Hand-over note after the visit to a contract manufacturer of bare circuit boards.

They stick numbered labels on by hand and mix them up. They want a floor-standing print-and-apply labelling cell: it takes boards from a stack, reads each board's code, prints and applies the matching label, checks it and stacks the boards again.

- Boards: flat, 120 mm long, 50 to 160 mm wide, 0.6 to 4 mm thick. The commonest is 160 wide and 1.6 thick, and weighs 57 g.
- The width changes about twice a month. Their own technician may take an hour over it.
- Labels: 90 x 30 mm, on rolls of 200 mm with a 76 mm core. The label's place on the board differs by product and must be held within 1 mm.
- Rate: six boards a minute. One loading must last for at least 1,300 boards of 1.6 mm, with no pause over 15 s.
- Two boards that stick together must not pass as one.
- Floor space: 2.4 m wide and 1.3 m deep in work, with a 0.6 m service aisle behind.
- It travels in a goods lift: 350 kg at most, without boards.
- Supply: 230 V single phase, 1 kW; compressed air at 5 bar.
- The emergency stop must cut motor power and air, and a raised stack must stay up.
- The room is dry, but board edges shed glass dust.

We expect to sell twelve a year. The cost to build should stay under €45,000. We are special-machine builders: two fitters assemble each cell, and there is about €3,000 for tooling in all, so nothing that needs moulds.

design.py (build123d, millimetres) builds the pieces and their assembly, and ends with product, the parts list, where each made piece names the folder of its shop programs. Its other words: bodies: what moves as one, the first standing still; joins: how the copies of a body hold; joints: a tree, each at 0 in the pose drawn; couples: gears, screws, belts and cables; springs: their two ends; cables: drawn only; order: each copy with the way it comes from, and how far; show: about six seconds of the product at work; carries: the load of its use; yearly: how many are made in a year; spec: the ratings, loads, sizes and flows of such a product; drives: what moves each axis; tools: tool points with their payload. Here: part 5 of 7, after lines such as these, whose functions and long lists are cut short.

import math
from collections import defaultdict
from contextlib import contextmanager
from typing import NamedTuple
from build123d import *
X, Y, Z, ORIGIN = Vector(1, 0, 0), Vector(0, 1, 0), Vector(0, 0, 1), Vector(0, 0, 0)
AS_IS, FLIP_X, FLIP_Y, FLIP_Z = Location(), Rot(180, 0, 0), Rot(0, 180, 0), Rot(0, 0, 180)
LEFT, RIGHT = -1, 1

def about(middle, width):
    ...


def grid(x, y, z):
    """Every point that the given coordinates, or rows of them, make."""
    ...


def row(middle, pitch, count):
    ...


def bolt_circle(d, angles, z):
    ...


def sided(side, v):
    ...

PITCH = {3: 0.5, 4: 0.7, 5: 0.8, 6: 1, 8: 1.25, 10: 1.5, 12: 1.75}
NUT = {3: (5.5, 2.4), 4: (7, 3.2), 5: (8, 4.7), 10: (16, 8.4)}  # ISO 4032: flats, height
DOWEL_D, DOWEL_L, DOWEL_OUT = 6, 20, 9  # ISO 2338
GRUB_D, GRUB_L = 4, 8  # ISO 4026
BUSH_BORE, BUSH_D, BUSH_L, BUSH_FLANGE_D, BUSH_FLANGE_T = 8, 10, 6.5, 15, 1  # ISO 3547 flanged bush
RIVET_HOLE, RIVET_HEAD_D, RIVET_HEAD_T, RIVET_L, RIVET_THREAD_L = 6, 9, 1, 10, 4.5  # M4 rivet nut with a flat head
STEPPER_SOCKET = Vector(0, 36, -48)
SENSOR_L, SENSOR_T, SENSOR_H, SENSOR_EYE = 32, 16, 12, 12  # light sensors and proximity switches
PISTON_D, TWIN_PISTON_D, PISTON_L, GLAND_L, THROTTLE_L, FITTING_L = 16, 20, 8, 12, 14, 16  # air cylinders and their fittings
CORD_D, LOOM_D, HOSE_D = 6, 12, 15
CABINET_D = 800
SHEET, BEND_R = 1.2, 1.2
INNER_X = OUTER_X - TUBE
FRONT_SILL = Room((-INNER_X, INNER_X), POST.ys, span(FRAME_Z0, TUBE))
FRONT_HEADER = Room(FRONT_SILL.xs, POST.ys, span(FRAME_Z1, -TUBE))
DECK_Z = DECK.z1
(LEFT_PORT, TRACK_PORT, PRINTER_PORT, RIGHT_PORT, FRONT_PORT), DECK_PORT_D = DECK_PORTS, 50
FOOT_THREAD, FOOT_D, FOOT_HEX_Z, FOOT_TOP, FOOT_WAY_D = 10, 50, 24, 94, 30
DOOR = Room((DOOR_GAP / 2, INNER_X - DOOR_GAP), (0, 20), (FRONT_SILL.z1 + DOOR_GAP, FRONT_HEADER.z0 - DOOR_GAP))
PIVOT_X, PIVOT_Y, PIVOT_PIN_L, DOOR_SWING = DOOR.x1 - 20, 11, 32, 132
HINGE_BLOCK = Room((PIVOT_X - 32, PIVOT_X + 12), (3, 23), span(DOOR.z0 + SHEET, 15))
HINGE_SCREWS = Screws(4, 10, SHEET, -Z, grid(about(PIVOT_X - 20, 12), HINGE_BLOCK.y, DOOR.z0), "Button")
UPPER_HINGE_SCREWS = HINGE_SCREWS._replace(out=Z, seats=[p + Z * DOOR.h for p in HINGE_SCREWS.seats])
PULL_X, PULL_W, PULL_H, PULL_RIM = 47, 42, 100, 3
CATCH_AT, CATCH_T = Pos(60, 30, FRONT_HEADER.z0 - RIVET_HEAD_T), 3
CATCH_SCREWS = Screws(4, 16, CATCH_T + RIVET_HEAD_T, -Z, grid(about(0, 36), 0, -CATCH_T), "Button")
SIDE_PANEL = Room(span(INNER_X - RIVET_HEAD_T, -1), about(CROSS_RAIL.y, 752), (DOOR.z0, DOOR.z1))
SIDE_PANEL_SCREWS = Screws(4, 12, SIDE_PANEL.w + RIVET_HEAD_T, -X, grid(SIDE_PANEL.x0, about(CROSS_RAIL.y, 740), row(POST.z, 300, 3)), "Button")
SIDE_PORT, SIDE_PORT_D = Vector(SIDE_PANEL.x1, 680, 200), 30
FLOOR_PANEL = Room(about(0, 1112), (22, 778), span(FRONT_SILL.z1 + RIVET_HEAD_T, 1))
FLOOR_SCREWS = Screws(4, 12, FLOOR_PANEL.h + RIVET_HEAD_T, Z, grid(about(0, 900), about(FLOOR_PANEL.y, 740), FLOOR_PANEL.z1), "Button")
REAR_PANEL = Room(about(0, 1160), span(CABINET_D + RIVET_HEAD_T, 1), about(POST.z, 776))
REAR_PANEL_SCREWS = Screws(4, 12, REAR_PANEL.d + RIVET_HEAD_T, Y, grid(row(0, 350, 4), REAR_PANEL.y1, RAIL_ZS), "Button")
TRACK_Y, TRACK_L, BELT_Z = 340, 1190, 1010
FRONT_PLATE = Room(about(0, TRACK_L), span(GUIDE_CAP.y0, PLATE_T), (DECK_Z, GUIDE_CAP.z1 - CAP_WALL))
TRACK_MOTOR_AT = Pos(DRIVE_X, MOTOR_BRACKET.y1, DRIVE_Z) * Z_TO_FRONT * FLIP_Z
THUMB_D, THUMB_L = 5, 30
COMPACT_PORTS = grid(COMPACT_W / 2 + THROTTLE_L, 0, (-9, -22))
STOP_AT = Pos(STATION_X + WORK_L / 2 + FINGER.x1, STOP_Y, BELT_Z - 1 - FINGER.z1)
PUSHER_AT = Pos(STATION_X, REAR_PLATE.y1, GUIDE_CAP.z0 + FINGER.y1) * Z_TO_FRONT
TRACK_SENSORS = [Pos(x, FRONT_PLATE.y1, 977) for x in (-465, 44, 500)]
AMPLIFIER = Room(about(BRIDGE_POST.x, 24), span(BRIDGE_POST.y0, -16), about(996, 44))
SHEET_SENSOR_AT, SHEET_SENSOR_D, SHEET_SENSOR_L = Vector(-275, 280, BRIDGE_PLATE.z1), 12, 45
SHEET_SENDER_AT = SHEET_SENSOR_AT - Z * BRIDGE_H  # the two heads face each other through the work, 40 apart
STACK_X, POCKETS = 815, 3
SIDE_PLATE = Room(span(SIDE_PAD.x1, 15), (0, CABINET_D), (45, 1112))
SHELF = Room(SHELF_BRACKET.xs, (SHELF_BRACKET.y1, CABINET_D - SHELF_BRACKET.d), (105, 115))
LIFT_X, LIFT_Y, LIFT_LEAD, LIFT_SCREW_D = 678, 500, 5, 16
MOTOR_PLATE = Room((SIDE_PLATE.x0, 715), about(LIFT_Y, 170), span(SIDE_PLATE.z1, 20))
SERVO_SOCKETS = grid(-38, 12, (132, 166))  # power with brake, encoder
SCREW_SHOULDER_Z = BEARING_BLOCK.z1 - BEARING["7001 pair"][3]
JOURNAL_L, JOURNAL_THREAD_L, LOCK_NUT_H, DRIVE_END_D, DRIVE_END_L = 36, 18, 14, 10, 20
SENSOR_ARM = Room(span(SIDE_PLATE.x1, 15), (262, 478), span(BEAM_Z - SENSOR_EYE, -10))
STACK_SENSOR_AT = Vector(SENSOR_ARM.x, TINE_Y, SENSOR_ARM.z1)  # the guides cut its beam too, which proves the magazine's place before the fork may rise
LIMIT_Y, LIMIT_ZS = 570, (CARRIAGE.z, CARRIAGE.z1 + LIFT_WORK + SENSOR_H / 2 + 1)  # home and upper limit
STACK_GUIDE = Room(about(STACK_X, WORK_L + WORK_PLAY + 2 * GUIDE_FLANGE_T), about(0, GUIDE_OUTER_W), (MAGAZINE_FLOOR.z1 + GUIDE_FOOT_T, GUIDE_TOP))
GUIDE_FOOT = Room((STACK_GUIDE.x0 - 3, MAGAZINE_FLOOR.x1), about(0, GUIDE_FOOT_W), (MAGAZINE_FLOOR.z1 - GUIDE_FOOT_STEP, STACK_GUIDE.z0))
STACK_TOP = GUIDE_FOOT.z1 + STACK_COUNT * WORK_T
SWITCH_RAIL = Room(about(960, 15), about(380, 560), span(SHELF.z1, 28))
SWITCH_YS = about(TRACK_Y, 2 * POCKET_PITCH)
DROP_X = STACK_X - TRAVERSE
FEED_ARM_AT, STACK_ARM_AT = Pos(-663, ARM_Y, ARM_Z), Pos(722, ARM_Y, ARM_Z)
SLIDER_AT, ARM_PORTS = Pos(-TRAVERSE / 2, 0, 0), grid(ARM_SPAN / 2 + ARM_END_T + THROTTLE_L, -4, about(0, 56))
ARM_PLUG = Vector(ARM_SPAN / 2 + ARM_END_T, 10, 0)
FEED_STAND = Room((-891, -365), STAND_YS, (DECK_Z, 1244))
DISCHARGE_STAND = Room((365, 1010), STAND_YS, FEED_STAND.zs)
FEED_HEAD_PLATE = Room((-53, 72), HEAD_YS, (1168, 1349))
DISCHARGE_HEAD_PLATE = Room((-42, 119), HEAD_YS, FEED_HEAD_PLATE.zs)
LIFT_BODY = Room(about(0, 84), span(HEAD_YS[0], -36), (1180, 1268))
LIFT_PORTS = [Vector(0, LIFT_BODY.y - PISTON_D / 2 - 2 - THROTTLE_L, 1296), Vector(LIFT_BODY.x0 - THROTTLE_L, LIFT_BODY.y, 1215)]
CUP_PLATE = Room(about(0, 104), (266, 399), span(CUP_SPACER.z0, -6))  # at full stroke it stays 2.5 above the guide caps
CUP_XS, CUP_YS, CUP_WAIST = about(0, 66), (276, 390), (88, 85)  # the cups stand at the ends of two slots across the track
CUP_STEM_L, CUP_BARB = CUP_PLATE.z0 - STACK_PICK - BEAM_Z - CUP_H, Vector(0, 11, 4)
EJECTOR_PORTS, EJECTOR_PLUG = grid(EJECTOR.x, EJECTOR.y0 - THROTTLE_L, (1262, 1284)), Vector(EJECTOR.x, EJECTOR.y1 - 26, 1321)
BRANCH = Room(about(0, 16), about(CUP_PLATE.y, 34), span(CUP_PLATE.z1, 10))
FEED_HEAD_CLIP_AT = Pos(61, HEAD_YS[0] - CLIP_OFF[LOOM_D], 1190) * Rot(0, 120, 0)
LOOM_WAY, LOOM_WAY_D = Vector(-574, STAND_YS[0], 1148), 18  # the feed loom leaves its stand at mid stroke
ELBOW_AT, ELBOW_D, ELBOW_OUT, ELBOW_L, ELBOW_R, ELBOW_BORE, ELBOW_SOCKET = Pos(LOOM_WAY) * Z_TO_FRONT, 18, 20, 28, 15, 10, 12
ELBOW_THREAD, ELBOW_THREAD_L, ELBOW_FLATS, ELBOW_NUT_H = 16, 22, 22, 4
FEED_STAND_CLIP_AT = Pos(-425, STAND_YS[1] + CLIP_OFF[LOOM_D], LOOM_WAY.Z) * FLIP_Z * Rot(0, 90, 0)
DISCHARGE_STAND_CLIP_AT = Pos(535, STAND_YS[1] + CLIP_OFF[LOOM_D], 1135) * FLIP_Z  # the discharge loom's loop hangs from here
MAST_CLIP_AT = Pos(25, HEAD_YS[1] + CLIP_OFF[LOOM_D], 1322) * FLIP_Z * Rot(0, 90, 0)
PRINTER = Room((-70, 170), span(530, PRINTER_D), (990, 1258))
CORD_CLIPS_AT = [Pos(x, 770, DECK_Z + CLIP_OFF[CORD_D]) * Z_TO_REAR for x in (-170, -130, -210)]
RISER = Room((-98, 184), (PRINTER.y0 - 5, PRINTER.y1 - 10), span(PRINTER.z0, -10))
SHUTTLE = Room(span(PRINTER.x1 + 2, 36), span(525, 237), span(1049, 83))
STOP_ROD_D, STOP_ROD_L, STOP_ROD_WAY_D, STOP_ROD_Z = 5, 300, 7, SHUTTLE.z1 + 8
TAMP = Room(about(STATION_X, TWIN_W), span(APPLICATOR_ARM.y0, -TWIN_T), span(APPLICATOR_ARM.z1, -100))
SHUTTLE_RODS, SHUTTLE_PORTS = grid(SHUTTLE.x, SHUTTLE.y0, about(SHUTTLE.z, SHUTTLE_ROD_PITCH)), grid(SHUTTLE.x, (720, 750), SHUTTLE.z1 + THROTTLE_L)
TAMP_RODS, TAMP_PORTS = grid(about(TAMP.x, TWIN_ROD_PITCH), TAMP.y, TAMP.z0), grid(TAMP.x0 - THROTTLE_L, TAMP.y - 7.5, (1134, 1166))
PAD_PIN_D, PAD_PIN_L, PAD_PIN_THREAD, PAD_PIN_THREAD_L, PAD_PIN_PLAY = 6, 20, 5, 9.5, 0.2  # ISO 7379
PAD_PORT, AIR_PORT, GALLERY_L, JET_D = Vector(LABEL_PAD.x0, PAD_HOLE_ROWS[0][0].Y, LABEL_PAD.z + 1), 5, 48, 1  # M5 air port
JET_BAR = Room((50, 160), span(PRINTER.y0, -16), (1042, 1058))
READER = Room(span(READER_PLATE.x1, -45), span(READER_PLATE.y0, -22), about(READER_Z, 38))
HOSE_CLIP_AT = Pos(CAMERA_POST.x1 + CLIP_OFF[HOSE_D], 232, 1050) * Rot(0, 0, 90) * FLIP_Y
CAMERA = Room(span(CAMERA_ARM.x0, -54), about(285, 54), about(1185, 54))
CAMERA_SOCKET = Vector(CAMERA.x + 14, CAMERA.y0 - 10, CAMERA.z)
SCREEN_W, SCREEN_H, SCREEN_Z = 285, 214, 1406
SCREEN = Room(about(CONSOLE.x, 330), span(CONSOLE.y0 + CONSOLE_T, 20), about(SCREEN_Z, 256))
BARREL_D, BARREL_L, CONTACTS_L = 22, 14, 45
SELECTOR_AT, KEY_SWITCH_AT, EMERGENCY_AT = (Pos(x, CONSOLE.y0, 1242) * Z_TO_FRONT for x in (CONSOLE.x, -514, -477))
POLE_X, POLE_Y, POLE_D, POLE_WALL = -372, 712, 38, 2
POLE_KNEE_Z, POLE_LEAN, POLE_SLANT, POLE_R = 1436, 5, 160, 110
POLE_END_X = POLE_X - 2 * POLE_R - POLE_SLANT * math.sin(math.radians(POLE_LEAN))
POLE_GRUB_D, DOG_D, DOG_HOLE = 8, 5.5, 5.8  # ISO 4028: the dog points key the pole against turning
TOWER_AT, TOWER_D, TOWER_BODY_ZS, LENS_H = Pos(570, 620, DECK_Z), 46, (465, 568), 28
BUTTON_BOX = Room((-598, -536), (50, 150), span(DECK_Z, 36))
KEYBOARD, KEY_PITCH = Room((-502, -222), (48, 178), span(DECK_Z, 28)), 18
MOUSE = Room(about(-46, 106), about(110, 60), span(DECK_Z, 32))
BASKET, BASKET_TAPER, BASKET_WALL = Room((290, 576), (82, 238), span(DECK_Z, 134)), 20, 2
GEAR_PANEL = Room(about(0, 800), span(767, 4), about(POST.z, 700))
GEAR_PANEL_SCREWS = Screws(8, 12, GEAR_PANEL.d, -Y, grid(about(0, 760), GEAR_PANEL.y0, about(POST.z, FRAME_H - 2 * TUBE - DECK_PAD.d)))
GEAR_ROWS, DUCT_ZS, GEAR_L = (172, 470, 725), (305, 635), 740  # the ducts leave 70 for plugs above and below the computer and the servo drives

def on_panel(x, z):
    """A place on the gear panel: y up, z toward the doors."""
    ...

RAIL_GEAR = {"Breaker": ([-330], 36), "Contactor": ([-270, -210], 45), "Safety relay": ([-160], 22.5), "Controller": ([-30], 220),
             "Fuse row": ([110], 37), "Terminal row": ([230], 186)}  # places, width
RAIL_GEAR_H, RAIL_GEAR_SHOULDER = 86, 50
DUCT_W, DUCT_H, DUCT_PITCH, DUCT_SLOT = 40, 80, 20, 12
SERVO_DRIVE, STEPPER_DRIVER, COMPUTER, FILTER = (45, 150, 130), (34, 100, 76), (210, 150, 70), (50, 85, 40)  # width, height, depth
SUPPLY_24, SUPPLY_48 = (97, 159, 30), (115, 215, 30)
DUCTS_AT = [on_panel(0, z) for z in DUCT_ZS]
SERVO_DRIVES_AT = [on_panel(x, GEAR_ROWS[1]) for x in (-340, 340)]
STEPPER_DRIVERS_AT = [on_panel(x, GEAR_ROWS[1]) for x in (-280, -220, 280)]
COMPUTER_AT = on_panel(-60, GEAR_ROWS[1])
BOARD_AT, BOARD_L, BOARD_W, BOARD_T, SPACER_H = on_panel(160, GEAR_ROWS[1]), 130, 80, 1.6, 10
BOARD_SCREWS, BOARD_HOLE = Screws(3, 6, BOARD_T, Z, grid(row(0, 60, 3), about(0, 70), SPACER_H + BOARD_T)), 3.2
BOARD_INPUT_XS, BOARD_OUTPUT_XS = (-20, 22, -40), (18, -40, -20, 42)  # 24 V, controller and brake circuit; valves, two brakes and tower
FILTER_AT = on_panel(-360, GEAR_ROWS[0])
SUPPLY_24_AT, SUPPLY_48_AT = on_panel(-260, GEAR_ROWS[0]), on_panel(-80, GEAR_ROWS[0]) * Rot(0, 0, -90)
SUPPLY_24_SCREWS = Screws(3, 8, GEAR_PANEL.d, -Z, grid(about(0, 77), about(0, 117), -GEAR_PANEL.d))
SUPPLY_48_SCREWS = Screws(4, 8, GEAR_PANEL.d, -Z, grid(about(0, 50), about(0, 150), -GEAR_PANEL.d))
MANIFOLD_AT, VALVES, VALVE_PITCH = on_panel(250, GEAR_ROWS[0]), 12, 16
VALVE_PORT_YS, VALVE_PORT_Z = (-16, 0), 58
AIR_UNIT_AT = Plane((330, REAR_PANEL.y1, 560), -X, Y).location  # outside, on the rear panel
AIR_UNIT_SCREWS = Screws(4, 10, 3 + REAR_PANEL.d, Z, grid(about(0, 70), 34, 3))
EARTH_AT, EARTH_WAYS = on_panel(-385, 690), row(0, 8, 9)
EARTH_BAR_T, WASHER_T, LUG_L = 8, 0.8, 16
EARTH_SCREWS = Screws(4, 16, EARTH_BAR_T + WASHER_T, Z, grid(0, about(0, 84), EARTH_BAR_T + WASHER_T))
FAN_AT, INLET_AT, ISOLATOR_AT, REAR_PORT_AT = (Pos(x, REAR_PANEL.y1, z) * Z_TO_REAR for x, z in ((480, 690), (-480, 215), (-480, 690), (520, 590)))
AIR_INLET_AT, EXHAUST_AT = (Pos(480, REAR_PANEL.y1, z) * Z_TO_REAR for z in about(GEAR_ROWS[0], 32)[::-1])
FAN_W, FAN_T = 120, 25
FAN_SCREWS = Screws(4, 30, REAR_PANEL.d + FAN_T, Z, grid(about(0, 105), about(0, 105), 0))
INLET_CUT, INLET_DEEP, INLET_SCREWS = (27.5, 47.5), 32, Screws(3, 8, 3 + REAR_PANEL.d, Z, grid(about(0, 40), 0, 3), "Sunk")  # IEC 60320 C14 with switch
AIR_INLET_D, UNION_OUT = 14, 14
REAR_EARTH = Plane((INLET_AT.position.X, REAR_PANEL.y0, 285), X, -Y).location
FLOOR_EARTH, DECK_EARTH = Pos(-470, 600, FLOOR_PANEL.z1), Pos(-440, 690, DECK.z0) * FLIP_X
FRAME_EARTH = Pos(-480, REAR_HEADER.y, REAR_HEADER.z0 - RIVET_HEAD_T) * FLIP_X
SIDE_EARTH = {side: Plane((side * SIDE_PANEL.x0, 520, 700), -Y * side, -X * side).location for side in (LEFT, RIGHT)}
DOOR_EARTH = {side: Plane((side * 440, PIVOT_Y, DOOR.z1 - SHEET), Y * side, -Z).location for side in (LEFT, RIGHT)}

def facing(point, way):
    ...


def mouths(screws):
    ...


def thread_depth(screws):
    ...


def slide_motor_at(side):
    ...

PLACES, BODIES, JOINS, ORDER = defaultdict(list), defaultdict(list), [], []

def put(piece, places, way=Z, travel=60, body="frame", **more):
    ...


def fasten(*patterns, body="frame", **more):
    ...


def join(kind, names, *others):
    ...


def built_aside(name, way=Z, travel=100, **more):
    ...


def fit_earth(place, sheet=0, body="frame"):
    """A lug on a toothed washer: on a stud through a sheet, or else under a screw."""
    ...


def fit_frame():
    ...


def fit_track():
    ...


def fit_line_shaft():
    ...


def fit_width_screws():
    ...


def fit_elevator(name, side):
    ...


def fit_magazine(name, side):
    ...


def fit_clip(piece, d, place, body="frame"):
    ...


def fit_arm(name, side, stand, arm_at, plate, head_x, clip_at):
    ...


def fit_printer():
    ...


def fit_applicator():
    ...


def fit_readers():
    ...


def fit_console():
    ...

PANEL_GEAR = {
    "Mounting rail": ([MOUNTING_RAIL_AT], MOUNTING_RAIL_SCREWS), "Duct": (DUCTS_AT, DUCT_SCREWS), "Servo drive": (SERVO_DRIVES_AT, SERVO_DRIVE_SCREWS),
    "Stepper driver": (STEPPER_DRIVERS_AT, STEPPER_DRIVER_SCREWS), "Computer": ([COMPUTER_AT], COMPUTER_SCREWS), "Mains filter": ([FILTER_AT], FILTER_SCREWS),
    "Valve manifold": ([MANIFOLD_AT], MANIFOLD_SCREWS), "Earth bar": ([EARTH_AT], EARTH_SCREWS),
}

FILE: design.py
def fit_control_gear():
    with built_aside("gear panel", -Y, CABINET_D):
        put("Gear panel", GEAR_PANEL.at)
        for piece, (places, screws) in {**PANEL_GEAR, "Supply 24 V": ([SUPPLY_24_AT], SUPPLY_24_SCREWS), "Supply 48 V": ([SUPPLY_48_AT], SUPPLY_48_SCREWS)}.items():
            put(piece, places, -Y)
            if screws is EARTH_SCREWS:
                put("Toothed washer", [facing(p, Y) for p in screws.at(EARTH_AT).seats], -Y)
            fasten(*[screws.at(place) for place in places])
        for piece, (xs, _) in RAIL_GEAR.items():
            join("snap", put(piece, [on_panel(x, GEAR_ROWS[2]) for x in xs], -Y), "Mounting rail-1")
        put("Board spacer", [BOARD_AT * Pos(p.X, p.Y, 0) for p in BOARD_SCREWS.seats], -Y)
        put("Driver board", BOARD_AT * Pos(0, 0, SPACER_H), -Y)
        fasten(BOARD_SCREWS.at(BOARD_AT))
        put("Duct lid", [place * Pos(0, 0, DUCT_H) for place in DUCTS_AT], -Y)
    fasten(GEAR_PANEL_SCREWS)


def fit_rear_panel():
    with built_aside("rear panel", Y):
        put("Rear panel", REAR_PANEL.at)
        for piece, place, way, screws in (("Fan", FAN_AT, -Y, FAN_SCREWS), ("Mains inlet", INLET_AT, Y, INLET_SCREWS), ("Air unit", AIR_UNIT_AT, Y, AIR_UNIT_SCREWS)):
            put(piece, place, way)
            fasten(screws.at(place))
            put(f"Nut M{screws.d}", [facing(p, -Y) for p in mouths(screws.at(place))], -Y)
        fit_earth(REAR_EARTH, REAR_PANEL.d)
        for place in (AIR_INLET_AT, EXHAUST_AT):
            union, = put("Air inlet", place, Y)
            put("Air inlet nut", place * Pos(0, 0, -REAR_PANEL.d) * FLIP_X, -Y)
        join("press", put("Silencer", EXHAUST_AT * Pos(0, 0, UNION_OUT), Y), union)
        put("Isolator", ISOLATOR_AT, Y)
        put("Isolator contacts", ISOLATOR_AT * Pos(0, 0, -REAR_PANEL.d), -Y)
        put("Side grommet", REAR_PORT_AT, Y)
    fasten(REAR_PANEL_SCREWS)


def fit_panels():
    with built_aside("floor panel", path=[[0, 0, 20], [0, -CABINET_D, 0]]):
        put("Floor panel", FLOOR_PANEL.at)
        fit_earth(FLOOR_EARTH, FLOOR_PANEL.h)
    fasten(FLOOR_SCREWS)
    for side in (LEFT, RIGHT):
        with built_aside(f"side panel {len(PLACES['Side panel']) + 1}", path=[[-side * 20, 0, 0], [0, -CABINET_D, 0]]):
            put("Side panel", SIDE_PANEL.on(side))
            fit_earth(SIDE_EARTH[side], SIDE_PANEL.w)
        fasten(SIDE_PANEL_SCREWS.on(side))
        put("Side grommet", facing(sided(side, SIDE_PORT), X * side), X * side)


def fit_door(body, side):
    hand = AS_IS if side == RIGHT else Pos(0, 0, 2 * DOOR.z) * FLIP_Y  # the left door is the right one upside down
    ends = [(FRONT_SILL.z1, Z, "Front sill-1"), (FRONT_HEADER.z0, -Z, "Front header-1")]
    for z, inward, rail in ends:
        join("press", put("Plain bush", facing((side * PIVOT_X, PIVOT_Y, z), inward), inward), rail)
    put("Thrust washer", Pos(side * PIVOT_X, PIVOT_Y, FRONT_SILL.z1 + BUSH_FLANGE_T))  # the door rests on it, and has 2 of play at the top
    put("Door catch", Pos(sided(side, CATCH_AT.position)), -Z)
    fasten(CATCH_SCREWS.at(CATCH_AT).on(side))
    levels = about(DOOR.z, 2 * (DOOR.z - HINGE_BLOCK.z))
    with built_aside(body, -Y):
        door, = put("Door", hand * DOOR.at, body=body)
        put("Hinge block", [hand * Pos(HINGE_BLOCK.x, HINGE_BLOCK.y, z) for z in levels], Y, body=body)
        fasten(HINGE_SCREWS.on(side), UPPER_HINGE_SCREWS.on(side), body=body)
        fit_earth(DOOR_EARTH[side], SHEET, body)
        join("snap", put("Door pull", hand * Pos(PULL_X, DOOR.y0, DOOR.z), -Y, body=body), door)
    for z, inward, _ in ends:
        put("Pivot pin", facing(Vector(side * PIVOT_X, PIVOT_Y, z) - inward * (BUSH_L + 2), inward), inward, body=body)
    put("Set screw M4x8", [facing((side * PIVOT_X, PIVOT_Y + BUSH_BORE / 2 + GRUB_L, z), Y) for z in levels], Y, 12, body)


fit_frame()
fit_line_shaft()
fit_track()
fit_width_screws()
fit_printer()
fit_applicator()
fit_arm("feed", LEFT, FEED_STAND, FEED_ARM_AT, FEED_HEAD_PLATE, -STACK_X, FEED_HEAD_CLIP_AT)
fit_clip("Loom clip", LOOM_D, FEED_STAND_CLIP_AT)
put("Loom elbow", ELBOW_AT, -Y, 30)
put("Loom elbow nut", ELBOW_AT * Pos(0, 0, -FEED_STAND.d) * FLIP_X, Y, 30)
fit_arm("discharge", RIGHT, DISCHARGE_STAND, STACK_ARM_AT, DISCHARGE_HEAD_PLATE, DROP_X, MAST_CLIP_AT)
fit_clip("Loom clip", LOOM_D, DISCHARGE_STAND_CLIP_AT)
fit_readers()
fit_console()
fit_panels()
ENDS = (("feed", LEFT), ("discharge", RIGHT))
for end in ENDS:
    fit_elevator(*end)
    fit_magazine(*end)
fit_control_gear()
fit_door("left door", LEFT)
fit_door("right door", RIGHT)
fit_rear_panel()
for lying, spot in (("Keyboard", KEYBOARD), ("Mouse", MOUSE), ("Basket", BASKET)):
    join("rests", put(lying, Pos(spot.x, spot.y, DECK_Z), -Y, 250), "Deck-1")
put("Board stack", Pos(-STACK_X, TRACK_Y, GUIDE_FOOT.z1), body="stack", path=[[0, 0, STACK_GUIDE.h + 5], [-200, 0, 0]])
put("Board", Pos(-DROP_X, TRACK_Y, BELT_Z), Z, 50, "board")
put("Board", Pos(-STACK_X, TRACK_Y, STACK_TOP), body="top board", path=[[0, 0, STACK_GUIDE.h + 5], [-200, 0, 0]])


# ---- Cables and air lines
CABLES = []
MAINS, MOTOR, DATA, SIGNAL, EARTH = (CORD_D, "dark grey plastic"), (6, "black rubber"), (5, "black rubber"), (4, "black rubber"), (3, "#8fae2a plastic")
AIR, VACUUM, AIR_MAIN, GREY_LEAD, WHITE_LEAD = (4, "white plastic"), (4, "black plastic"), (8, "blue plastic"), (6, "#5d6470 plastic"), (3, "white plastic")
LOOM, HOSE, NETWORK = (LOOM_D, "black plastic"), (HOSE_D, "black plastic"), (CORD_D, "grey plastic")
TIGHT, EASY, TRUNK_Z, RISER_X = 3.2, 7, 775, 402  # bend radii in diameters; where the runs cross under the deck and go down beside the gear panel
taken = defaultdict(int)


def waypoints(run):
    """The points and headings of a run of corners, each with its bend radius."""
    points = [corner for corner, _ in run]
    legs = [b - a for a, b in zip(points, points[1:])]
    halves = [0] + [math.tan(math.radians(a.get_angle(b)) / 2) + 1e-6 for a, b in zip(legs, legs[1:])] + [0]
    marks = [(points[0], legs[0])]
    for k, (corner, radius) in enumerate(run[1:-1], 1):
        setback = halves[k] * min(radius, legs[k - 1].length / (halves[k - 1] + halves[k]), legs[k].length / (halves[k] + halves[k + 1]))
        marks += [(corner - legs[k - 1].normalized() * setback, legs[k - 1]), (corner + legs[k].normalized() * setback, legs[k])]
    marks.append((points[-1], legs[-1]))
    return [mark for mark, before in zip(marks, [None] + marks) if not before or (mark[0] - before[0]).length > 0.2]


def cable(kind, *course):
    """A course from end to end: corners (x, y, z and perhaps a radius), each on the body last named before it. Between two bodies it hangs free."""
    d, finish = kind
    body, runs = "frame", defaultdict(list)
    for item in course:
        if isinstance(item, str):
            body = item
        else:
            x, y, z, *radius = item
            runs[body].append((Vector(x, y, z), radius[0] if radius else d * (EASY if z > DECK_Z else TIGHT)))
    through = [[body, [round(v, 2) for v in p], [round(v, 3) for v in way.normalized()]] for body, run in runs.items() for p, way in waypoints(run)]
    CABLES.append({"d": d, "finish": finish, "through": through})


def turn_of(place):
    taken[place] += 1
    return taken[place] - 1


def sockets(place, height, edge, xs, depths):
    """The terminals along a unit's upper (1) or lower (-1) edge, in line with the duct's slots."""
    return iter([(place * Pos(p)).position for p in grid(xs, edge * height / 2, depths)])


def rail_sockets(name, count, depths, which=0, pitch=DUCT_PITCH):
    return sockets(on_panel(RAIL_GEAR[name][0][which], GEAR_ROWS[2]), RAIL_GEAR_H, -1, row(0, pitch, count), depths)


def duct_of(terminal):
    return min(DUCT_ZS, key=lambda z: abs(z - terminal.Z))


def into_duct(side, z, terminal):
    """Down or up beside the gear panel, in at the duct's end, and out through a slot."""
    lane = turn_of((side, duct_of(terminal)))
    x, level = side * (RISER_X + 7 * (lane % 7)), duct_of(terminal) + 6 * (lane % 3 - 1)
    return [(x, terminal.Y, z), (x, terminal.Y, level), (terminal.X, terminal.Y, level), terminal]


def wire(kind, source, load, slot_x=None):
    """From unit to unit; from terminals that face sideways it runs to a slot of the duct first."""
    a, b = next(source), next(load)
    start = [a] if slot_x is None else [a, Vector(slot_x, a.Y, a.Z)]
    way = [(b.X, b.Y, duct_of(b)), b] if duct_of(a) == duct_of(b) else into_duct(math.copysign(1, a.X + b.X), duct_of(a), b)
    cable(kind, *start, (start[-1].X, a.Y, duct_of(a)), *way)


def through_deck(port, d):
    lane = turn_of(port.X)
    ring, angle = (35, 24 * lane) if lane < 15 else (21, 45 * lane)
    p = port + bolt_circle(ring, [angle], 0)[0]
    return p.X, p.Y, DECK_Z + 5 * d, TIGHT * d


def to_cabinet(kind, course, port, terminals):
    top = x, y, *_ = through_deck(port, kind[0])
    cable(kind, *course, "frame", top, (x, y, TRUNK_Z), *into_duct(math.copysign(1, x), TRUNK_Z, next(terminals)))


def through_side(kind, course, side, terminals):
    offset = bolt_circle(13, [90 * turn_of(side)], 0)[0]
    y, z = SIDE_PORT.Y + offset.X, SIDE_PORT.Z + offset.Y
    cable(kind, *course, (side * (SIDE_PLATE.x1 + 12), y, z), (side * (INNER_X - 50), y, z), *into_duct(side, z, next(terminals)))


def valve_ports():
    x = row(0, VALVE_PITCH, VALVES)[turn_of("valve")]
    return [(MANIFOLD_AT * Pos(x, y, VALVE_PORT_Z)).position for y in VALVE_PORT_YS]


def down_to_valve(x, y, outlet):
    return [(x, y, outlet.Z), (outlet.X, outlet.Y - 62 + (outlet.X - MANIFOLD_AT.position.X) / 4, outlet.Z), outlet]


def to_valve(port, *courses):
    for course, outlet in zip(courses, valve_ports()):
        top = x, y, *_ = through_deck(port, AIR[0])
        cable(VACUUM, *course, "frame", top, *down_to_valve(x, y, outlet))


def loom(kind, course, port):
    """A conduit with two lines for a cylinder, one for vacuum and a lead for the switches; they fan out under the deck."""
    end = Vector(port.X, port.Y, FRONT_HEADER.z0)
    cable(kind, *course, (port.X, port.Y, DECK_Z + 2.5 * kind[0], TIGHT * kind[0]), end)
    *lines, lead = [end + p for p in CORES]
    for start, outlet in zip(lines, valve_ports() + valve_ports()):
        cable(AIR, start, *down_to_valve(start.X, start.Y, outlet))
    cable(SIGNAL, lead, (lead.X, lead.Y, TRUNK_Z), *into_duct(math.copysign(1, port.X), TRUNK_Z, next(TERMINALS)))


INLET_TABS = INLET_AT.position - Y * INLET_DEEP
CORES = grid(about(0, 4), about(0, 4), 0)
BREAKER, CONTACTORS = rail_sockets("Breaker", 2, (20, 36)), [rail_sockets("Contactor", 2, (16, 28, 40), k) for k in range(2)]
SAFETY_RELAY, CONTROLLER = rail_sockets("Safety relay", 2, (14, 24, 34, 44), pitch=DUCT_SLOT / 2), rail_sockets("Controller", 10, (20, 36))
FUSES, TERMINALS = rail_sockets("Fuse row", 2, (16, 28, 40)), rail_sockets("Terminal row", 10, (14, 24, 34, 44))
COMPUTER_PORTS, COMPUTER_INLET = sockets(COMPUTER_AT, COMPUTER[1], 1, row(0, DUCT_PITCH, 9), 56), sockets(COMPUTER_AT, COMPUTER[1], -1, 0, 40)
SERVO_SIGNALS, SERVO_POWER = ([sockets(place, SERVO_DRIVE[1], edge, 0, (58, 70, 46)) for place in SERVO_DRIVES_AT] for edge in (1, -1))
STEPPER_SIGNALS, STEPPER_POWER = ([sockets(place, STEPPER_DRIVER[1], edge, 0, (40, 52)) for place in STEPPER_DRIVERS_AT] for edge in (1, -1))
BOARD_INPUTS, BRAKE_INPUTS, BOARD_OUTPUTS = (sockets(BOARD_AT, BOARD_W, edge, xs, SPACER_H + BOARD_T + 2)
                                             for edge, xs in ((1, BOARD_INPUT_XS[:2]), (1, row(BOARD_INPUT_XS[2], 3.5, 3)), (-1, BOARD_OUTPUT_XS)))


def printer_lead(clip_at, *start):
    """It hangs behind the cabinet in a loop that lets the drawer out."""
    clip, (x, _, z), back = clip_at.position, start[-1], PRINTER.y1 + 30
    return ["printer", *start, (x, back, z), (x, back, 680), "frame", (clip.X, 850, 680), (clip.X, 850, clip.Z), clip - Y * 60]


def wire_earths():
    """Each piece of the cabinet has a lead of its own to the earth bar."""
    from_lug = lambda place: [(place * Pos(0, LUG_L + y, 2 + z)).position for y, z in ((0, 0), (20, 0), (20, 40))]
    across = lambda y: [(500, y, TRUNK_Z + 12), (EARTH_AT.position.X, y, TRUNK_Z + 12)]
    tab = INLET_TABS + Z * 14
    doors = {side: [body, *from_lug(DOOR_EARTH[side]), "frame", (side * 520, 60, 640), (side * 520, 90, 640), (side * 520, 110, TRUNK_Z + 12)]
             for side, body in ((LEFT, "left door"), (RIGHT, "right door"))}
    leads = [[tab, tab - Y * 90], from_lug(REAR_EARTH), from_lug(FLOOR_EARTH), from_lug(SIDE_EARTH[LEFT]), from_lug(SIDE_EARTH[RIGHT]) + across(545),
             doors[RIGHT] + across(550), doors[LEFT] + [(-500, 480, TRUNK_Z + 12)], from_lug(FRAME_EARTH), from_lug(DECK_EARTH)]
    for lead, y in zip(leads, EARTH_WAYS):
        way = (EARTH_AT * Pos(0, y, EARTH_BAR_T)).position
        cable(EARTH, *lead, way + Vector(-30, -130, 0), way - Y * 100, way)


def wire_cabinet():
    mains_filter = sockets(FILTER_AT, FILTER[1], 1, (0, DUCT_PITCH), (16, 25, 34))
    supply_24, supply_48 = (sockets(place, size[1], 1, row(0, DUCT_PITCH, 3), (15, 23)) for place, size in ((SUPPLY_24_AT, SUPPLY_24), (SUPPLY_48_AT, SUPPLY_48)))
    live, switched = ((ISOLATOR_AT * Pos(x, 0, -REAR_PANEL.d - CONTACTS_L)).position for x in about(0, 14))
    cable(MAINS, INLET_TABS, *[(x, 725, z) for x, z in ((INLET_TABS.X, INLET_TABS.Z), (-535, INLET_TABS.Z), (-535, live.Z), (live.X, live.Z))], live)
    cable(MAINS, switched, switched - Y * 30, *into_duct(LEFT, switched.Z, next(BREAKER)))
    for load in (BREAKER, CONTACTORS[0], supply_24, COMPUTER_INLET):
        wire(MAINS, mains_filter, load)
    wire(MAINS, *CONTACTORS)
    for load in SERVO_POWER:
        wire(MAINS, CONTACTORS[1], load)
    wire(MAINS, supply_48, CONTACTORS[1], 60)
    to_cabinet(MAINS, printer_lead(CORD_CLIPS_AT[0], (-45, PRINTER.y1, 1030)), TRACK_PORT, CONTACTORS[1])  # the emergency stop cuts its feed motor too
    for load, slot_x in zip(STEPPER_POWER, (60, 80, 80)):
        wire(DATA, supply_48, load, slot_x)
    for load in (FUSES, BOARD_INPUTS):
        wire(DATA, supply_24, load)
    for load in (CONTROLLER, SAFETY_RELAY, TERMINALS, TERMINALS, TERMINALS):
        wire(DATA, FUSES, load)
    for load in (*CONTACTORS, BRAKE_INPUTS, CONTROLLER):
        wire(SIGNAL, SAFETY_RELAY, load)
    for load in (*SERVO_SIGNALS, *STEPPER_SIGNALS, COMPUTER_PORTS, BOARD_INPUTS, TERMINALS, TERMINALS):
        wire(DATA, CONTROLLER, load)
    for release in SERVO_SIGNALS:
        wire(SIGNAL, release, BRAKE_INPUTS)
    manifold = sockets(MANIFOLD_AT, 90, 1, (10, 10 + DUCT_PITCH), 34)
    wire(DATA, BOARD_OUTPUTS, manifold)
    wire(SIGNAL, manifold, TERMINALS)  # the pad's vacuum switch
    hub = FAN_AT.position - Y * (REAR_PANEL.d + FAN_T)
    cable(SIGNAL, hub, hub - Y * 30, *into_duct(RIGHT, hub.Z, next(TERMINALS)))


def pipe_air():
    outlet, union = (AIR_UNIT_AT * Pos(-63, 0, 25)).position, AIR_INLET_AT.position + Y * UNION_OUT
    cable(AIR_MAIN, outlet, (union.X, outlet.Y, outlet.Z), union + Y * 50, union)
    for inside in (place.position - Y * 20 for place in (AIR_INLET_AT, EXHAUST_AT)):
        port = Vector(MANIFOLD_AT.position.X + 115, GEAR_PANEL.y0 - 12, inside.Z)
        cable(AIR_MAIN, inside, (inside.X, port.Y, port.Z), port)
    for height, terminals in zip(about(30, 8), (SAFETY_RELAY, TERMINALS)):  # dump valve, pressure switch
        plug, x = (AIR_UNIT_AT * Pos(-59, height, 30)).position, REAR_PORT_AT.position.X
        cable(SIGNAL, plug, (x, plug.Y, plug.Z), (x, 735, plug.Z), *into_duct(RIGHT, plug.Z, next(terminals)))


def wire_elevator(k, side, port):
    at = lambda *points: [(side * x, y, z) for x, y, z in points]
    power, encoder = (Vector(LIFT_X + p.X - 8, LIFT_Y, MOTOR_PLATE.z1 + p.Z) for p in SERVO_SOCKETS)
    for kind, p, x, terminals in ((MOTOR, power - Y * 5, 588, SERVO_POWER[k]), (SIGNAL, power + Y * 5, 588, BOARD_OUTPUTS), (DATA, encoder, 580, SERVO_SIGNALS[k])):
        to_cabinet(kind, at(p, (610, p.Y, p.Z), (x, p.Y, 1140), (x - 30, p.Y + 20, DECK_Z + 5)), port, terminals)
    plug, x = STACK_SENSOR_AT + Vector(0, SENSOR_L / 2, 4), SENSOR_ARM.x
    beam = [plug, (x, 520, plug.Z), (x, 520, 930)]
    low, high = (x, LIMIT_Y, LIMIT_ZS[0] + SENSOR_H / 2), (x, LIMIT_Y, LIMIT_ZS[1] - SENSOR_H / 2)
    if side == LEFT:  # three grey leads come round the front of the track
        leads = [at(*beam), at(high, (x, LIMIT_Y, 940)), at(low, (x, LIMIT_Y, 215), (x, 415, 215), (x, 415, 950))]
        for lead, up in zip(leads, (10, 0, -10)):
            bow = [(-x, 330, 940 - up), (-612 - up, 240, 940 - up), (-608 - up, 228, 1045 + up), (-545, 228, 1062 + up), (-480, 228, 1012 + up), (-420 + up, 228, 952)]
            to_cabinet(GREY_LEAD, [*lead, *bow, (-372 + up, 290, 950), (-335 + up, 380, DECK_Z + 5), (-335 + up, 500, DECK_Z + 5)], TRACK_PORT, TERMINALS)
    else:
        to_cabinet(SIGNAL, at(*beam, (x, 680, 880), (560, 680, DECK_Z + 5)), port, TERMINALS)
        to_cabinet(SIGNAL, at(high, (x, LIMIT_Y, 930), (x, 670, 890)), port, TERMINALS)
        through_side(SIGNAL, at(low, (x, LIMIT_Y, SIDE_PORT.Z)), side, TERMINALS)
    socket = (slide_motor_at(RIGHT) * Pos(STEPPER_SOCKET)).position
    through_side(MOTOR, at(socket, (690, socket.Y, socket.Z)), side, STEPPER_POWER[2 * k])
    for n, y in enumerate(SWITCH_YS):
        plug, lane = Vector(SWITCH_RAIL.x, y + SENSOR_L / 2, SWITCH_RAIL.z1 + SENSOR_T / 2), Vector(940 - 5 * n, 770 - 5 * n, SHELF.z1 + 3)
        through_side(SIGNAL, at(plug, plug + Y * 12, (lane.X, y + 50, plug.Z), (lane.X, y + 90, lane.Z), lane, (690, lane.Y, lane.Z)), side, TERMINALS)


def wire_head(name, head_x, fan_out):
    """From the conduit's end to the lift's throttles and the ejector, and on to the cups."""
    at = lambda *points: [(head_x + x, y, z) for x, y, z in points]
    traverse, lift = name + " traverse", name + " lift"
    (cap, side), (suction, supply) = LIFT_PORTS, EJECTOR_PORTS
    tails = [(AIR, [(-40, 318, 1288), (-100, 350, 1290), (-100, side.Y, side.Z), side]), (AIR, [(0, 322, cap.Z), cap]), (AIR, [(supply.X, 330, supply.Z), supply]),
             (SIGNAL, [(EJECTOR_PLUG.X, 335, EJECTOR_PLUG.Z), EJECTOR_PLUG])]
    for k, (kind, tail) in enumerate(tails):
        cable(kind, traverse, *at(*[Vector(p) + CORES[k] + Z * (4 * k - 6) * (n > 0) for n, p in enumerate(fan_out)], *tail))
    reeds, plug = Vector(24, LIFT_BODY.y0 + 1, LIFT_BODY.z1), EJECTOR_PLUG - X * 4
    cable(WHITE_LEAD, traverse, *at(reeds, (reeds.X, 345, plug.Z), (plug.X, 345, plug.Z), plug))  # the lift's reed switches share the vacuum switch's plug
    inlet = Vector(BRANCH.x, BRANCH.y, BRANCH.z1)
    cable(VACUUM, traverse, *at(suction, (suction.X, 335, suction.Z), (45, 305, 1278)), lift, *at((22, 250, 1285), (22, 250, 1215), inlet + Z * 40, inlet))
    for p in grid(CUP_XS, CUP_YS, CUP_PLATE.z1 + CUP_BARB.Z):
        out = math.copysign(1, p.Y - BRANCH.y)
        cable(VACUUM, lift, *at((math.copysign(BRANCH.x1, p.X), BRANCH.y + 6 * out, p.Z), (p.X, BRANCH.y + 6 * out, p.Z), p - Y * out * CUP_BARB.Y))


def wire_arms():
    stand, mast, hook = (place.position for place in (FEED_STAND_CLIP_AT, MAST_CLIP_AT, DISCHARGE_STAND_CLIP_AT))
    knee, start, free = ((FEED_HEAD_CLIP_AT * Pos(0, 0, z)).position for z in (-20, -6, 35))
    wire_head("feed", -STACK_X, [start, knee + Z * 8, (86, 345, 1250), (86, 325, 1295)])
    mouth, inner, outer = (LOOM_WAY + p for p in ((ELBOW_L, -ELBOW_OUT, 0), (ELBOW_L - ELBOW_SOCKET, -ELBOW_OUT, 0), (0, ELBOW_THREAD_L - ELBOW_SOCKET, 0)))
    cable(LOOM, "feed traverse", start - X * STACK_X, free - X * STACK_X, (-630, 346, 1138), (-507, 340, 1128, 42), (-507, 386, 1138), "frame", mouth, inner)
    for kind, core in zip((AIR, AIR, AIR, SIGNAL), CORES):
        cable(kind, inner + (0, -core.X, core.Y), LOOM_WAY + (-core.X, -ELBOW_OUT - core.X, core.Y), outer + (-core.X, 0, core.Y))
    bow = [LOOM_WAY + Y * 62, LOOM_WAY + (62, 62, 0), stand - X * 24, stand + X * 47]
    loom(LOOM, [outer, *[(*p, 3 * LOOM_D) for p in bow], (-378, 490, 1030), (-470, 560, 950)], LEFT_PORT)
    start, loop = mast + X * 15, [(364, 432, 1205), (372, 445, 1090), (378, 500, 1010), (380, 505, 890), (hook.X, 490, 890), hook - Z * 80, hook + Z * 70, (548, 560, hook.Z + 70), (545, 560, 930)]
    wire_head("discharge", DROP_X, [start, start + X * 20, (86, 412, 1292), (86, 325, 1295)])
    loom(LOOM, ["discharge traverse", start + X * DROP_X, (452, mast.Y, mast.Z), (432, 410, 1300), "frame", *loop], RIGHT_PORT)
    feed, discharge = ([(arm_at * Pos(p)).position for p in (*ARM_PORTS, ARM_PLUG)] for arm_at in (FEED_ARM_AT, STACK_ARM_AT))
    down = [[p, (x, p.Y, p.Z, 13), (x, 456, p.Z - 12, 13), (x, 456, 1070 - 8 * n), (-386, 478, 1048 - 8 * n), (-480, 560, 930 - 5 * n)]
            for n, (p, x) in enumerate(zip(feed, (-389, -384, -379)))]
    round_the_tip = [[p, (1016, p.Y, p.Z, 13), (1016, 466, p.Z, 13), (560 + 5 * n, 466, p.Z), (560 + 5 * n, 470, DECK_Z + 4)] for n, p in enumerate(discharge)]
    for (*lines, lead), port in ((down, LEFT_PORT), (round_the_tip, RIGHT_PORT)):
        to_valve(port, *lines)
        to_cabinet(SIGNAL, lead, port, TERMINALS)


def wire_track():
    deck = DECK_Z + 4
    socket = (TRACK_MOTOR_AT * Pos(STEPPER_SOCKET)).position
    to_cabinet(MOTOR, [socket, (socket.X, socket.Y, deck), (-150, socket.Y, deck)], TRACK_PORT, STEPPER_POWER[1])
    for place, x, port in zip(TRACK_SENSORS, (-315, 228, 332), (TRACK_PORT, PRINTER_PORT, PRINTER_PORT)):
        plug = place.position + Vector(0, SENSOR_T / 2, -SENSOR_H / 2)
        to_cabinet(SIGNAL, [plug, (plug.X, plug.Y, 940), (x, 275, 940), (x, 320, 930), (x, 400, deck), (x, 530, deck)], port, TERMINALS)
    stop, pusher = ([(place * Pos(p)).position for p in COMPACT_PORTS] for place in (STOP_AT, PUSHER_AT))
    to_valve(PRINTER_PORT, *[[p, (x, p.Y, p.Z), (x, 380, deck), (x, 530, deck)] for p, x in zip(stop, (238, 233))])
    to_valve(PRINTER_PORT, *[["rear rail", p, (x - 80, p.Y, p.Z), (x - 76, p.Y, 980), "frame", (x - 50, 345, 905), (x - 40, 340, 880), (x, 370, deck), (x, 530, deck)] for p, x in zip(pusher, (243, 248))])


def wire_printer():
    to_cabinet(NETWORK, printer_lead(CORD_CLIPS_AT[1], (-10, PRINTER.y1, 1080)), TRACK_PORT, COMPUTER_PORTS)
    to_valve(PRINTER_PORT, *[[p, p + Z * 30, (250, p.Y, p.Z + 30), (260, p.Y, DECK_Z + 4)] for p in SHUTTLE_PORTS])
    to_cabinet(SIGNAL, [(SHUTTLE.x, SHUTTLE.y1, SHUTTLE.z), (SHUTTLE.x, 790, SHUTTLE.z), (250, 790, SHUTTLE.z), (265, 770, DECK_Z + 4)], PRINTER_PORT, TERMINALS)
    jet, lane = Vector(JET_BAR.x0 - FITTING_L, JET_BAR.y, JET_BAR.z), Vector(PRINTER.x0 - 35, 505, RISER.z1 + 3)
    to_valve(TRACK_PORT, printer_lead(CORD_CLIPS_AT[2], jet, jet - X * 20, (jet.X - 20, 505, lane.Z), lane, (lane.X, 760, lane.Z), (lane.X, 820, 950)))
    mouth = Vector(140, 455, 1271)
    ends = [["shuttle", p, (x, p.Y, p.Z), (x, p.Y - 8, 1200)] for p, x in zip(TAMP_PORTS, (15, 20))]
    pad = PAD_PORT - X * FITTING_L
    ends += [["pad", pad, pad - X * 16, (pad.X - 16, pad.Y, 1140), (pad.X - 16, 460, 1150), "shuttle", (6, 415, 1135), (6, 390, 1150), (10, 430, 1215)],
             ["shuttle", (TAMP.x - 20, TAMP.y, TAMP.z1), (TAMP.x - 20, TAMP.y, 1240)]]
    for kind, end, core in zip((AIR, AIR, AIR, WHITE_LEAD), ends, CORES):
        cable(kind, *end, mouth + Vector(-45, core.X, core.Y), mouth + Vector(0, core.X, core.Y))
    clip = HOSE_CLIP_AT.position
    front = [(clip.X, clip.Y, 1110), (clip.X, clip.Y, DECK_Z + 9), (275, FRONT_PORT.Y, DECK_Z + 9), (420, FRONT_PORT.Y, DECK_Z + 9)]
    loom(HOSE, ["shuttle", mouth, mouth + X * 50, "frame", (276, 250, 1220), (272, 235, 1190), *front], FRONT_PORT)
    to_cabinet(DATA, [CAMERA_SOCKET, (CAMERA_SOCKET.X, 185, CAMERA.z), (240, 185, 1100), (243, 228, 1030), (241, 228, DECK_Z + 5),
                      *[Vector(p) + Vector(8, 11, -4) for p in front[2:]]], FRONT_PORT, COMPUTER_PORTS)


def wire_deck():
    under_track = lambda x: [(x, FRONT_PLATE.y0 - 12, 891), (x, 305, 891), (x, 360, DECK_Z + 4), (x, 500, DECK_Z + 4)]
    to_cabinet(SIGNAL, [(-99, 291, READER.z1), (-99, 291, 1170), (-76, 285, 1200), (-207, 233, 1280), (-207, 233, 1200), (-207, 240, 1160), (-207, 240, 1100), *under_track(-196)], TRACK_PORT, COMPUTER_PORTS)
    plug = PLACES["Code reader"][1].position + X * READER.w / 2
    to_cabinet(SIGNAL, [plug, plug + X * 18, (312, 300, 1185), (364, 485, 1215), (360, 510, 1150), (350, 515, DECK_Z + 4)], PRINTER_PORT, COMPUTER_PORTS)
    head, sender, (first, second) = SHEET_SENSOR_AT + Z * 4, SHEET_SENDER_AT - Z * 4, grid(about(AMPLIFIER.x, 10), AMPLIFIER.y - 2, AMPLIFIER.z0)
    cable(WHITE_LEAD, head, head + Z * 11, (head.X, 215, head.Z + 11), (-258, 210, 950), second - Z * 24, second)
    cable(WHITE_LEAD, sender, (sender.X, sender.Y, 930), (first.X, first.Y, 930), first)
    to_cabinet(SIGNAL, [(AMPLIFIER.x, AMPLIFIER.y, AMPLIFIER.z1), (AMPLIFIER.x, AMPLIFIER.y, 1065), (-278, 205, 1065), (-245, 200, 935), *under_track(-228)], TRACK_PORT, TERMINALS)
    to_cabinet(WHITE_LEAD, [(-260, KEYBOARD.y1, DECK_Z + 12), (-260, 200, DECK_Z + 12), *under_track(-260)], TRACK_PORT, COMPUTER_PORTS)
    to_cabinet(WHITE_LEAD, [(MOUSE.x0, MOUSE.y, DECK_Z + 8), (-160, MOUSE.y, DECK_Z + 3), (-170, 195, DECK_Z + 3), *under_track(-170)], TRACK_PORT, COMPUTER_PORTS)
    to_cabinet(SIGNAL, [(BUTTON_BOX.x, BUTTON_BOX.y1, DECK_Z + 10), (BUTTON_BOX.x, 195, DECK_Z + 4), (-300, 195, DECK_Z + 4), *under_track(-290)], TRACK_PORT, TERMINALS)
    to_cabinet(DATA, [TOWER_AT.position + Vector(-15, 0, 25)], RIGHT_PORT, BOARD_OUTPUTS)

def wire_console():
    lean = math.radians(POLE_LEAN)
    knee, top = POLE_KNEE_Z + POLE_R * math.tan(lean / 2), POLE_KNEE_Z + POLE_SLANT * math.cos(lean) + POLE_R
    from_switch = lambda place, y: [(place.position.X, y, place.position.Z + 20), (place.position.X, y, 1320)]
    lanes = row(POLE_Y, 5, 5)
    starts = [[(x, SCREEN.y1, SCREEN_Z), (x, SCREEN.y1 + 30, SCREEN_Z), (POLE_END_X, SCREEN.y1 + 8, 1500)] for x in (-650, -690)]
    starts += [from_switch(place, y) for place, y in zip((KEY_SWITCH_AT, EMERGENCY_AT, SELECTOR_AT), lanes[2:])]
    for y, start, terminals in zip(lanes, starts, (COMPUTER_PORTS, TERMINALS, SAFETY_RELAY, SAFETY_RELAY, TERMINALS)):
        pole = [(POLE_END_X, max(y, SCREEN.y1 + 5), SCREEN.z1), (POLE_END_X, y, top, POLE_R), (POLE_X - (top - knee) * math.tan(lean), y, top, POLE_R), (POLE_X, y, knee, POLE_R)]
        cable(DATA, *start, *pole, (POLE_X, y, TRUNK_Z + 20), *into_duct(LEFT, TRUNK_Z - 20, next(terminals)))


wire_cabinet()
pipe_air()
wire_earths()
wire_elevator(0, LEFT, LEFT_PORT)
wire_elevator(1, RIGHT, RIGHT_PORT)
wire_arms()
wire_track()
wire_printer()
wire_deck()
wire_console()


# ---- The product
ALUMINIUM, STEEL, SHEET_STEEL, STAINLESS, ACETAL = "aluminium 6061-T6", "mild steel S235", "steel DC01", "stainless steel 304", "acetal (POM)"
NICKEL, BROWN, CREAM = "nickel", "#33211c paint", "#d9d9c0 paint"
MADE = {
    (STEEL, BROWN): ["Post", "Front sill", "Front header", "Rear sill", "Rear header", "Cross rail", "Deck pad", "Side pad", "Corner plate"],
    (SHEET_STEEL, CREAM): ["Door", "Side panel", "Floor panel", "Rear panel"],
    ("aluminium 5052-H32", CREAM): ["Console", "Console cover"],
    ("aluminium 5052-H32", "aluminium"): ["Gear panel"],
    (ALUMINIUM, NICKEL): [
        "Deck", "Hinge block", "Front track plate", "Rear track plate", "Guide cap", "Front pulley", "Motor bracket", "Box riser", "Rail foot", "Screw support",
        "Station block", "Bridge post", "Bridge plate", "Side plate", "Shelf bracket", "Shelf", "Motor plate", "Bearing block", "Bearing retainer", "Carriage",
        "Platform", "Sensor arm", "Magazine floor", "Guide foot", "Stack guide", "Saddle", "Switch rail", "Feed stand", "Discharge stand", "Feed head plate",
        "Discharge head plate", "Cup spacer", "Cup plate", "Printer riser", "Riser cheek", "Drawer lug", "Drawer stop", "Shuttle stand", "Applicator arm", "Pad holder",
        "Label pad", "Air jet bar", "Reader clamp", "Reader plate", "Camera post", "Camera riser", "Camera arm"],
    (ALUMINIUM, "light grey paint"): ["Pad face"],
    (ALUMINIUM, "black paint"): ["Pole clamp"],
    (ALUMINIUM, "aluminium"): ["Pole foot"],
    ("phosphor bronze", "bronze"): ["Sliding pulley"],
    ("hardened shaft steel", "chrome"): ["Guide shaft", "Reader post"],
    ("stainless steel 303", "stainless steel"): ["Cross shaft", "Line shaft", "Reader rod", "Long reader rod"],
    (STAINLESS, "stainless steel"): ["Pole", "Pad spring"],
    (ACETAL, "white plastic"): ["Belt bed", "Shaft steady", "Anvil", "Finger"],
    ("FR4", "green"): ["Driver board"],
}


def thread(male, d, pitch, start, end):
    return {"male": male, "d": d, "pitch": pitch, "from": list(start), "to": list(end)}


def tapped(datum, *patterns, depth=0):
    """The threads that a bought unit has for these screws."""
    local = [screws.at(datum) for screws in patterns]
    return [thread(False, s.d, PITCH[s.d], p, p - s.out * (depth or thread_depth(s))) for s in local for p in mouths(s)]


def bought(name, *parts):
    """The pieces of one unit, each as (piece, material, finish, grams) and perhaps its threads."""
    return {piece: {"bought": name, "material": material, "finish": finish, "grams": grams, **({"threads": threads[0]} if threads else {})}
            for piece, material, finish, grams, *threads in parts}


SCREW_STANDARDS = {"Cap": "ISO4762", "Button": "ISO7380", "Sunk": "ISO10642", "Hexagon": "ISO4017", "Set": "ISO4026"}
JOURNAL_TOP = Z * (SCREW_SHOULDER_Z - SHELF.z1 + JOURNAL_L)
BARREL_THREAD = [thread(True, BARREL_D, 1.5, ORIGIN, -Z * BARREL_L)]
CONTACT_BLOCK = ("PA6", "grey plastic", 32, [thread(False, BARREL_D, 1.5, ORIGIN, -Z * BARREL_L)])
SHEET_HEAD = ("brass", "nickel", 25, [thread(True, SHEET_SENSOR_D, 1, ORIGIN, -Z * SHEET_SENSOR_L)])
PIECES = {
    **{name: {"folder": name.lower().replace(" ", "_"), "material": material, "finish": finish} for (material, finish), names in MADE.items() for name in names},
    **{name: {"bought": f"{SCREW_STANDARDS[name.split()[0]]} {name.split()[-1]}"} for name in PLACES if " screw M" in name},
    **{f"Nut M{d}": {"bought": f"ISO4032 M{d}"} for d in NUT},
    **{f"Bearing {size} {ring}": {"bought": f"BEARING {size}"} for size in ("608", "6000", "6802") for ring in ("inner", "outer")},
    "Clinch nut": {"bought": "CLINCH M4"},
    **bought("blind rivet nut M4, flat head, sheet 0.5-3, steel", ("Rivet nut", "steel", "zinc steel", 1.4, [thread(False, 4, PITCH[4], Z * (RIVET_THREAD_L - RIVET_L), -Z * RIVET_L)])),
    **bought("set screw with dog point M8 x 10, ISO 4028", ("Dog screw", "steel", "blackened steel", 3, [thread(True, POLE_GRUB_D, PITCH[POLE_GRUB_D], ORIGIN, -Z * GRUB_L)])),
    **bought("polyamide thrust washer 8.4 x 16 x 2", ("Thrust washer", "PA6", "black plastic", 0.3)),
    **bought("rubber end grommet for 38 x 2 tube", ("Pole grommet", "rubber", "black rubber", 4)),
    "Pivot pin": {"bought": f"ISO2338 {BUSH_BORE}x{PIVOT_PIN_L}"},
    "Dowel": {"bought": f"ISO2338 {DOWEL_D}x{DOWEL_L}"},
    **bought("angular contact ball bearings 7001, matched pair, sealed, 12 x 28 x 16",
             ("Bearing 7001 pair inner", "bearing steel", "ground steel", 14), ("Bearing 7001 pair outer", "bearing steel", "ground steel", 30)),
    **bought("shaft circlip DIN 471 15 x 1, groove 14.3 x 1.1", ("Circlip 15", "spring steel", "blackened steel", 0.7)),
    **bought("shaft circlip DIN 471 10 x 1, groove 9.6 x 1.1", ("Circlip 10", "spring steel", "blackened steel", 0.4)),
    **bought("knurled thumb screw DIN 464 M5 x 30", ("Thumb screw", "steel", "blackened steel", 18, [thread(True, THUMB_D, PITCH[THUMB_D], ORIGIN, -Z * THUMB_L)])),
    **bought("shoulder screw 6 x 20, M5, ISO 7379, 12.9",
             ("Pad pin", "alloy steel", "ground steel", 8, [thread(True, PAD_PIN_THREAD, PITCH[PAD_PIN_THREAD], ORIGIN, -Z * PAD_PIN_THREAD_L)])),
    **bought("flanged composite bush 8 x 10 x 7.5, flange 15", ("Plain bush", "steel with bronze and PTFE lining", "tin", 2.3)),
    **bought("rubber buffer sleeve 20 x 40 x 15, 80 Shore A", ("Lower buffer", "rubber", "black rubber", 17)),
    **bought("rubber buffer sleeve 20 x 40 x 20, 80 Shore A", ("Upper buffer", "rubber", "black rubber", 23)),
    **bought("rubber grommet for a 50 mm hole, 12 mm panel", ("Deck grommet", "rubber", "black rubber", 17)),
    **bought("rubber grommet for a 30 mm hole, 1 mm panel", ("Side grommet", "rubber", "black rubber", 3)),
    **bought("90 degree bulkhead elbow for 12 mm conduit, long thread M16 x 1.5, with lock nut",
             ("Loom elbow", "PA6", "black plastic", 11, [thread(True, ELBOW_THREAD, 1.5, ORIGIN, -Z * ELBOW_THREAD_L)]),
             ("Loom elbow nut", "PA6", "black plastic", 1, [thread(False, ELBOW_THREAD, 1.5, ORIGIN, Z * ELBOW_NUT_H)])),
    **bought("levelling foot M10 x 70, fixed base 50, 350 kg",
             ("Levelling foot", "steel", "zinc steel", 110, [thread(True, FOOT_THREAD, PITCH[FOOT_THREAD], Z * FOOT_HEX_Z, Z * FOOT_TOP)])),
    **bought("low swivel castor, top plate 60 x 60, 45 x 20 nylon, 120 kg", ("Castor", "steel", "zinc steel", 240)),
    **bought("snap-in recessed door pull 42 x 100, with an undercut finger lip", ("Door pull", "ABS", "black plastic", 19)),
    **bought("long-nosed magnetic catch for steel doors, 4 kg", ("Door catch", "ferrite magnet in ABS", "white plastic", 22)),
    **bought("push-in fitting M5, 4 mm tube", ("Air fitting", "brass", "brass", 4, [thread(True, AIR_PORT, PITCH[AIR_PORT], ORIGIN, -Z * 4)])),
    **bought("threaded rod DIN 976 M5 x 300, stainless", ("Stop rod", "stainless steel", "stainless steel", 38, [thread(True, STOP_ROD_D, PITCH[STOP_ROD_D], ORIGIN, Z * STOP_ROD_L)])),
    **bought("urethane buffer washer 5 x 12 x 4, 90 Shore A, bonded to a 1 mm steel back", ("Stop buffer", "polyurethane rubber", "black rubber", 1)),
    **bought("NEMA stepper motor 23, 56 x 56, D shaft 8, 1.2 N m, 2.8 A, with keyed socket",
             ("Stepper", "laminated steel", "black paint", 670), ("Stepper shaft", "steel", "ground steel", 28)),
    **bought("AC servo motor 60 mm, 400 W, 1.27 N m (3.8 peak), 2.8 A, 3000 rpm, 17 bit encoder, 24 V power-off brake, shaft seal",
             ("Servo", "aluminium", "black paint", 1690), ("Servo shaft", "steel", "ground steel", 160)),
    **bought("clamp coupling 20 x 25, bores 8 and 8, 2 N m", ("Small coupling", "aluminium", "aluminium", 16)),
    **bought("disc clamp coupling 32 x 44, bores 10 and 14, 6 N m", ("Coupling", "aluminium", "aluminium", 75)),
    **bought("ball screw and nut 16 x 5, thread 919 long, with wipers, 13.5 kN",
             ("Ball screw", "bearing steel", "bright steel", 1380, [thread(True, 12, 1, JOURNAL_TOP - Z * JOURNAL_THREAD_L, JOURNAL_TOP)]),
             ("Ball nut", "bearing steel", "grey steel", 190)),
    **bought("precision lock nut M12 x 1", ("Lock nut", "steel", "blackened steel", 17, [thread(False, 12, 1, Z * 5, Z * LOCK_NUT_H)])),
    **bought("triple-length flanged linear ball bush 20 x 40 x 118, two ball cages of 1370 N static, sealed", ("Ball bush", "bearing steel", "ground steel", 680)),
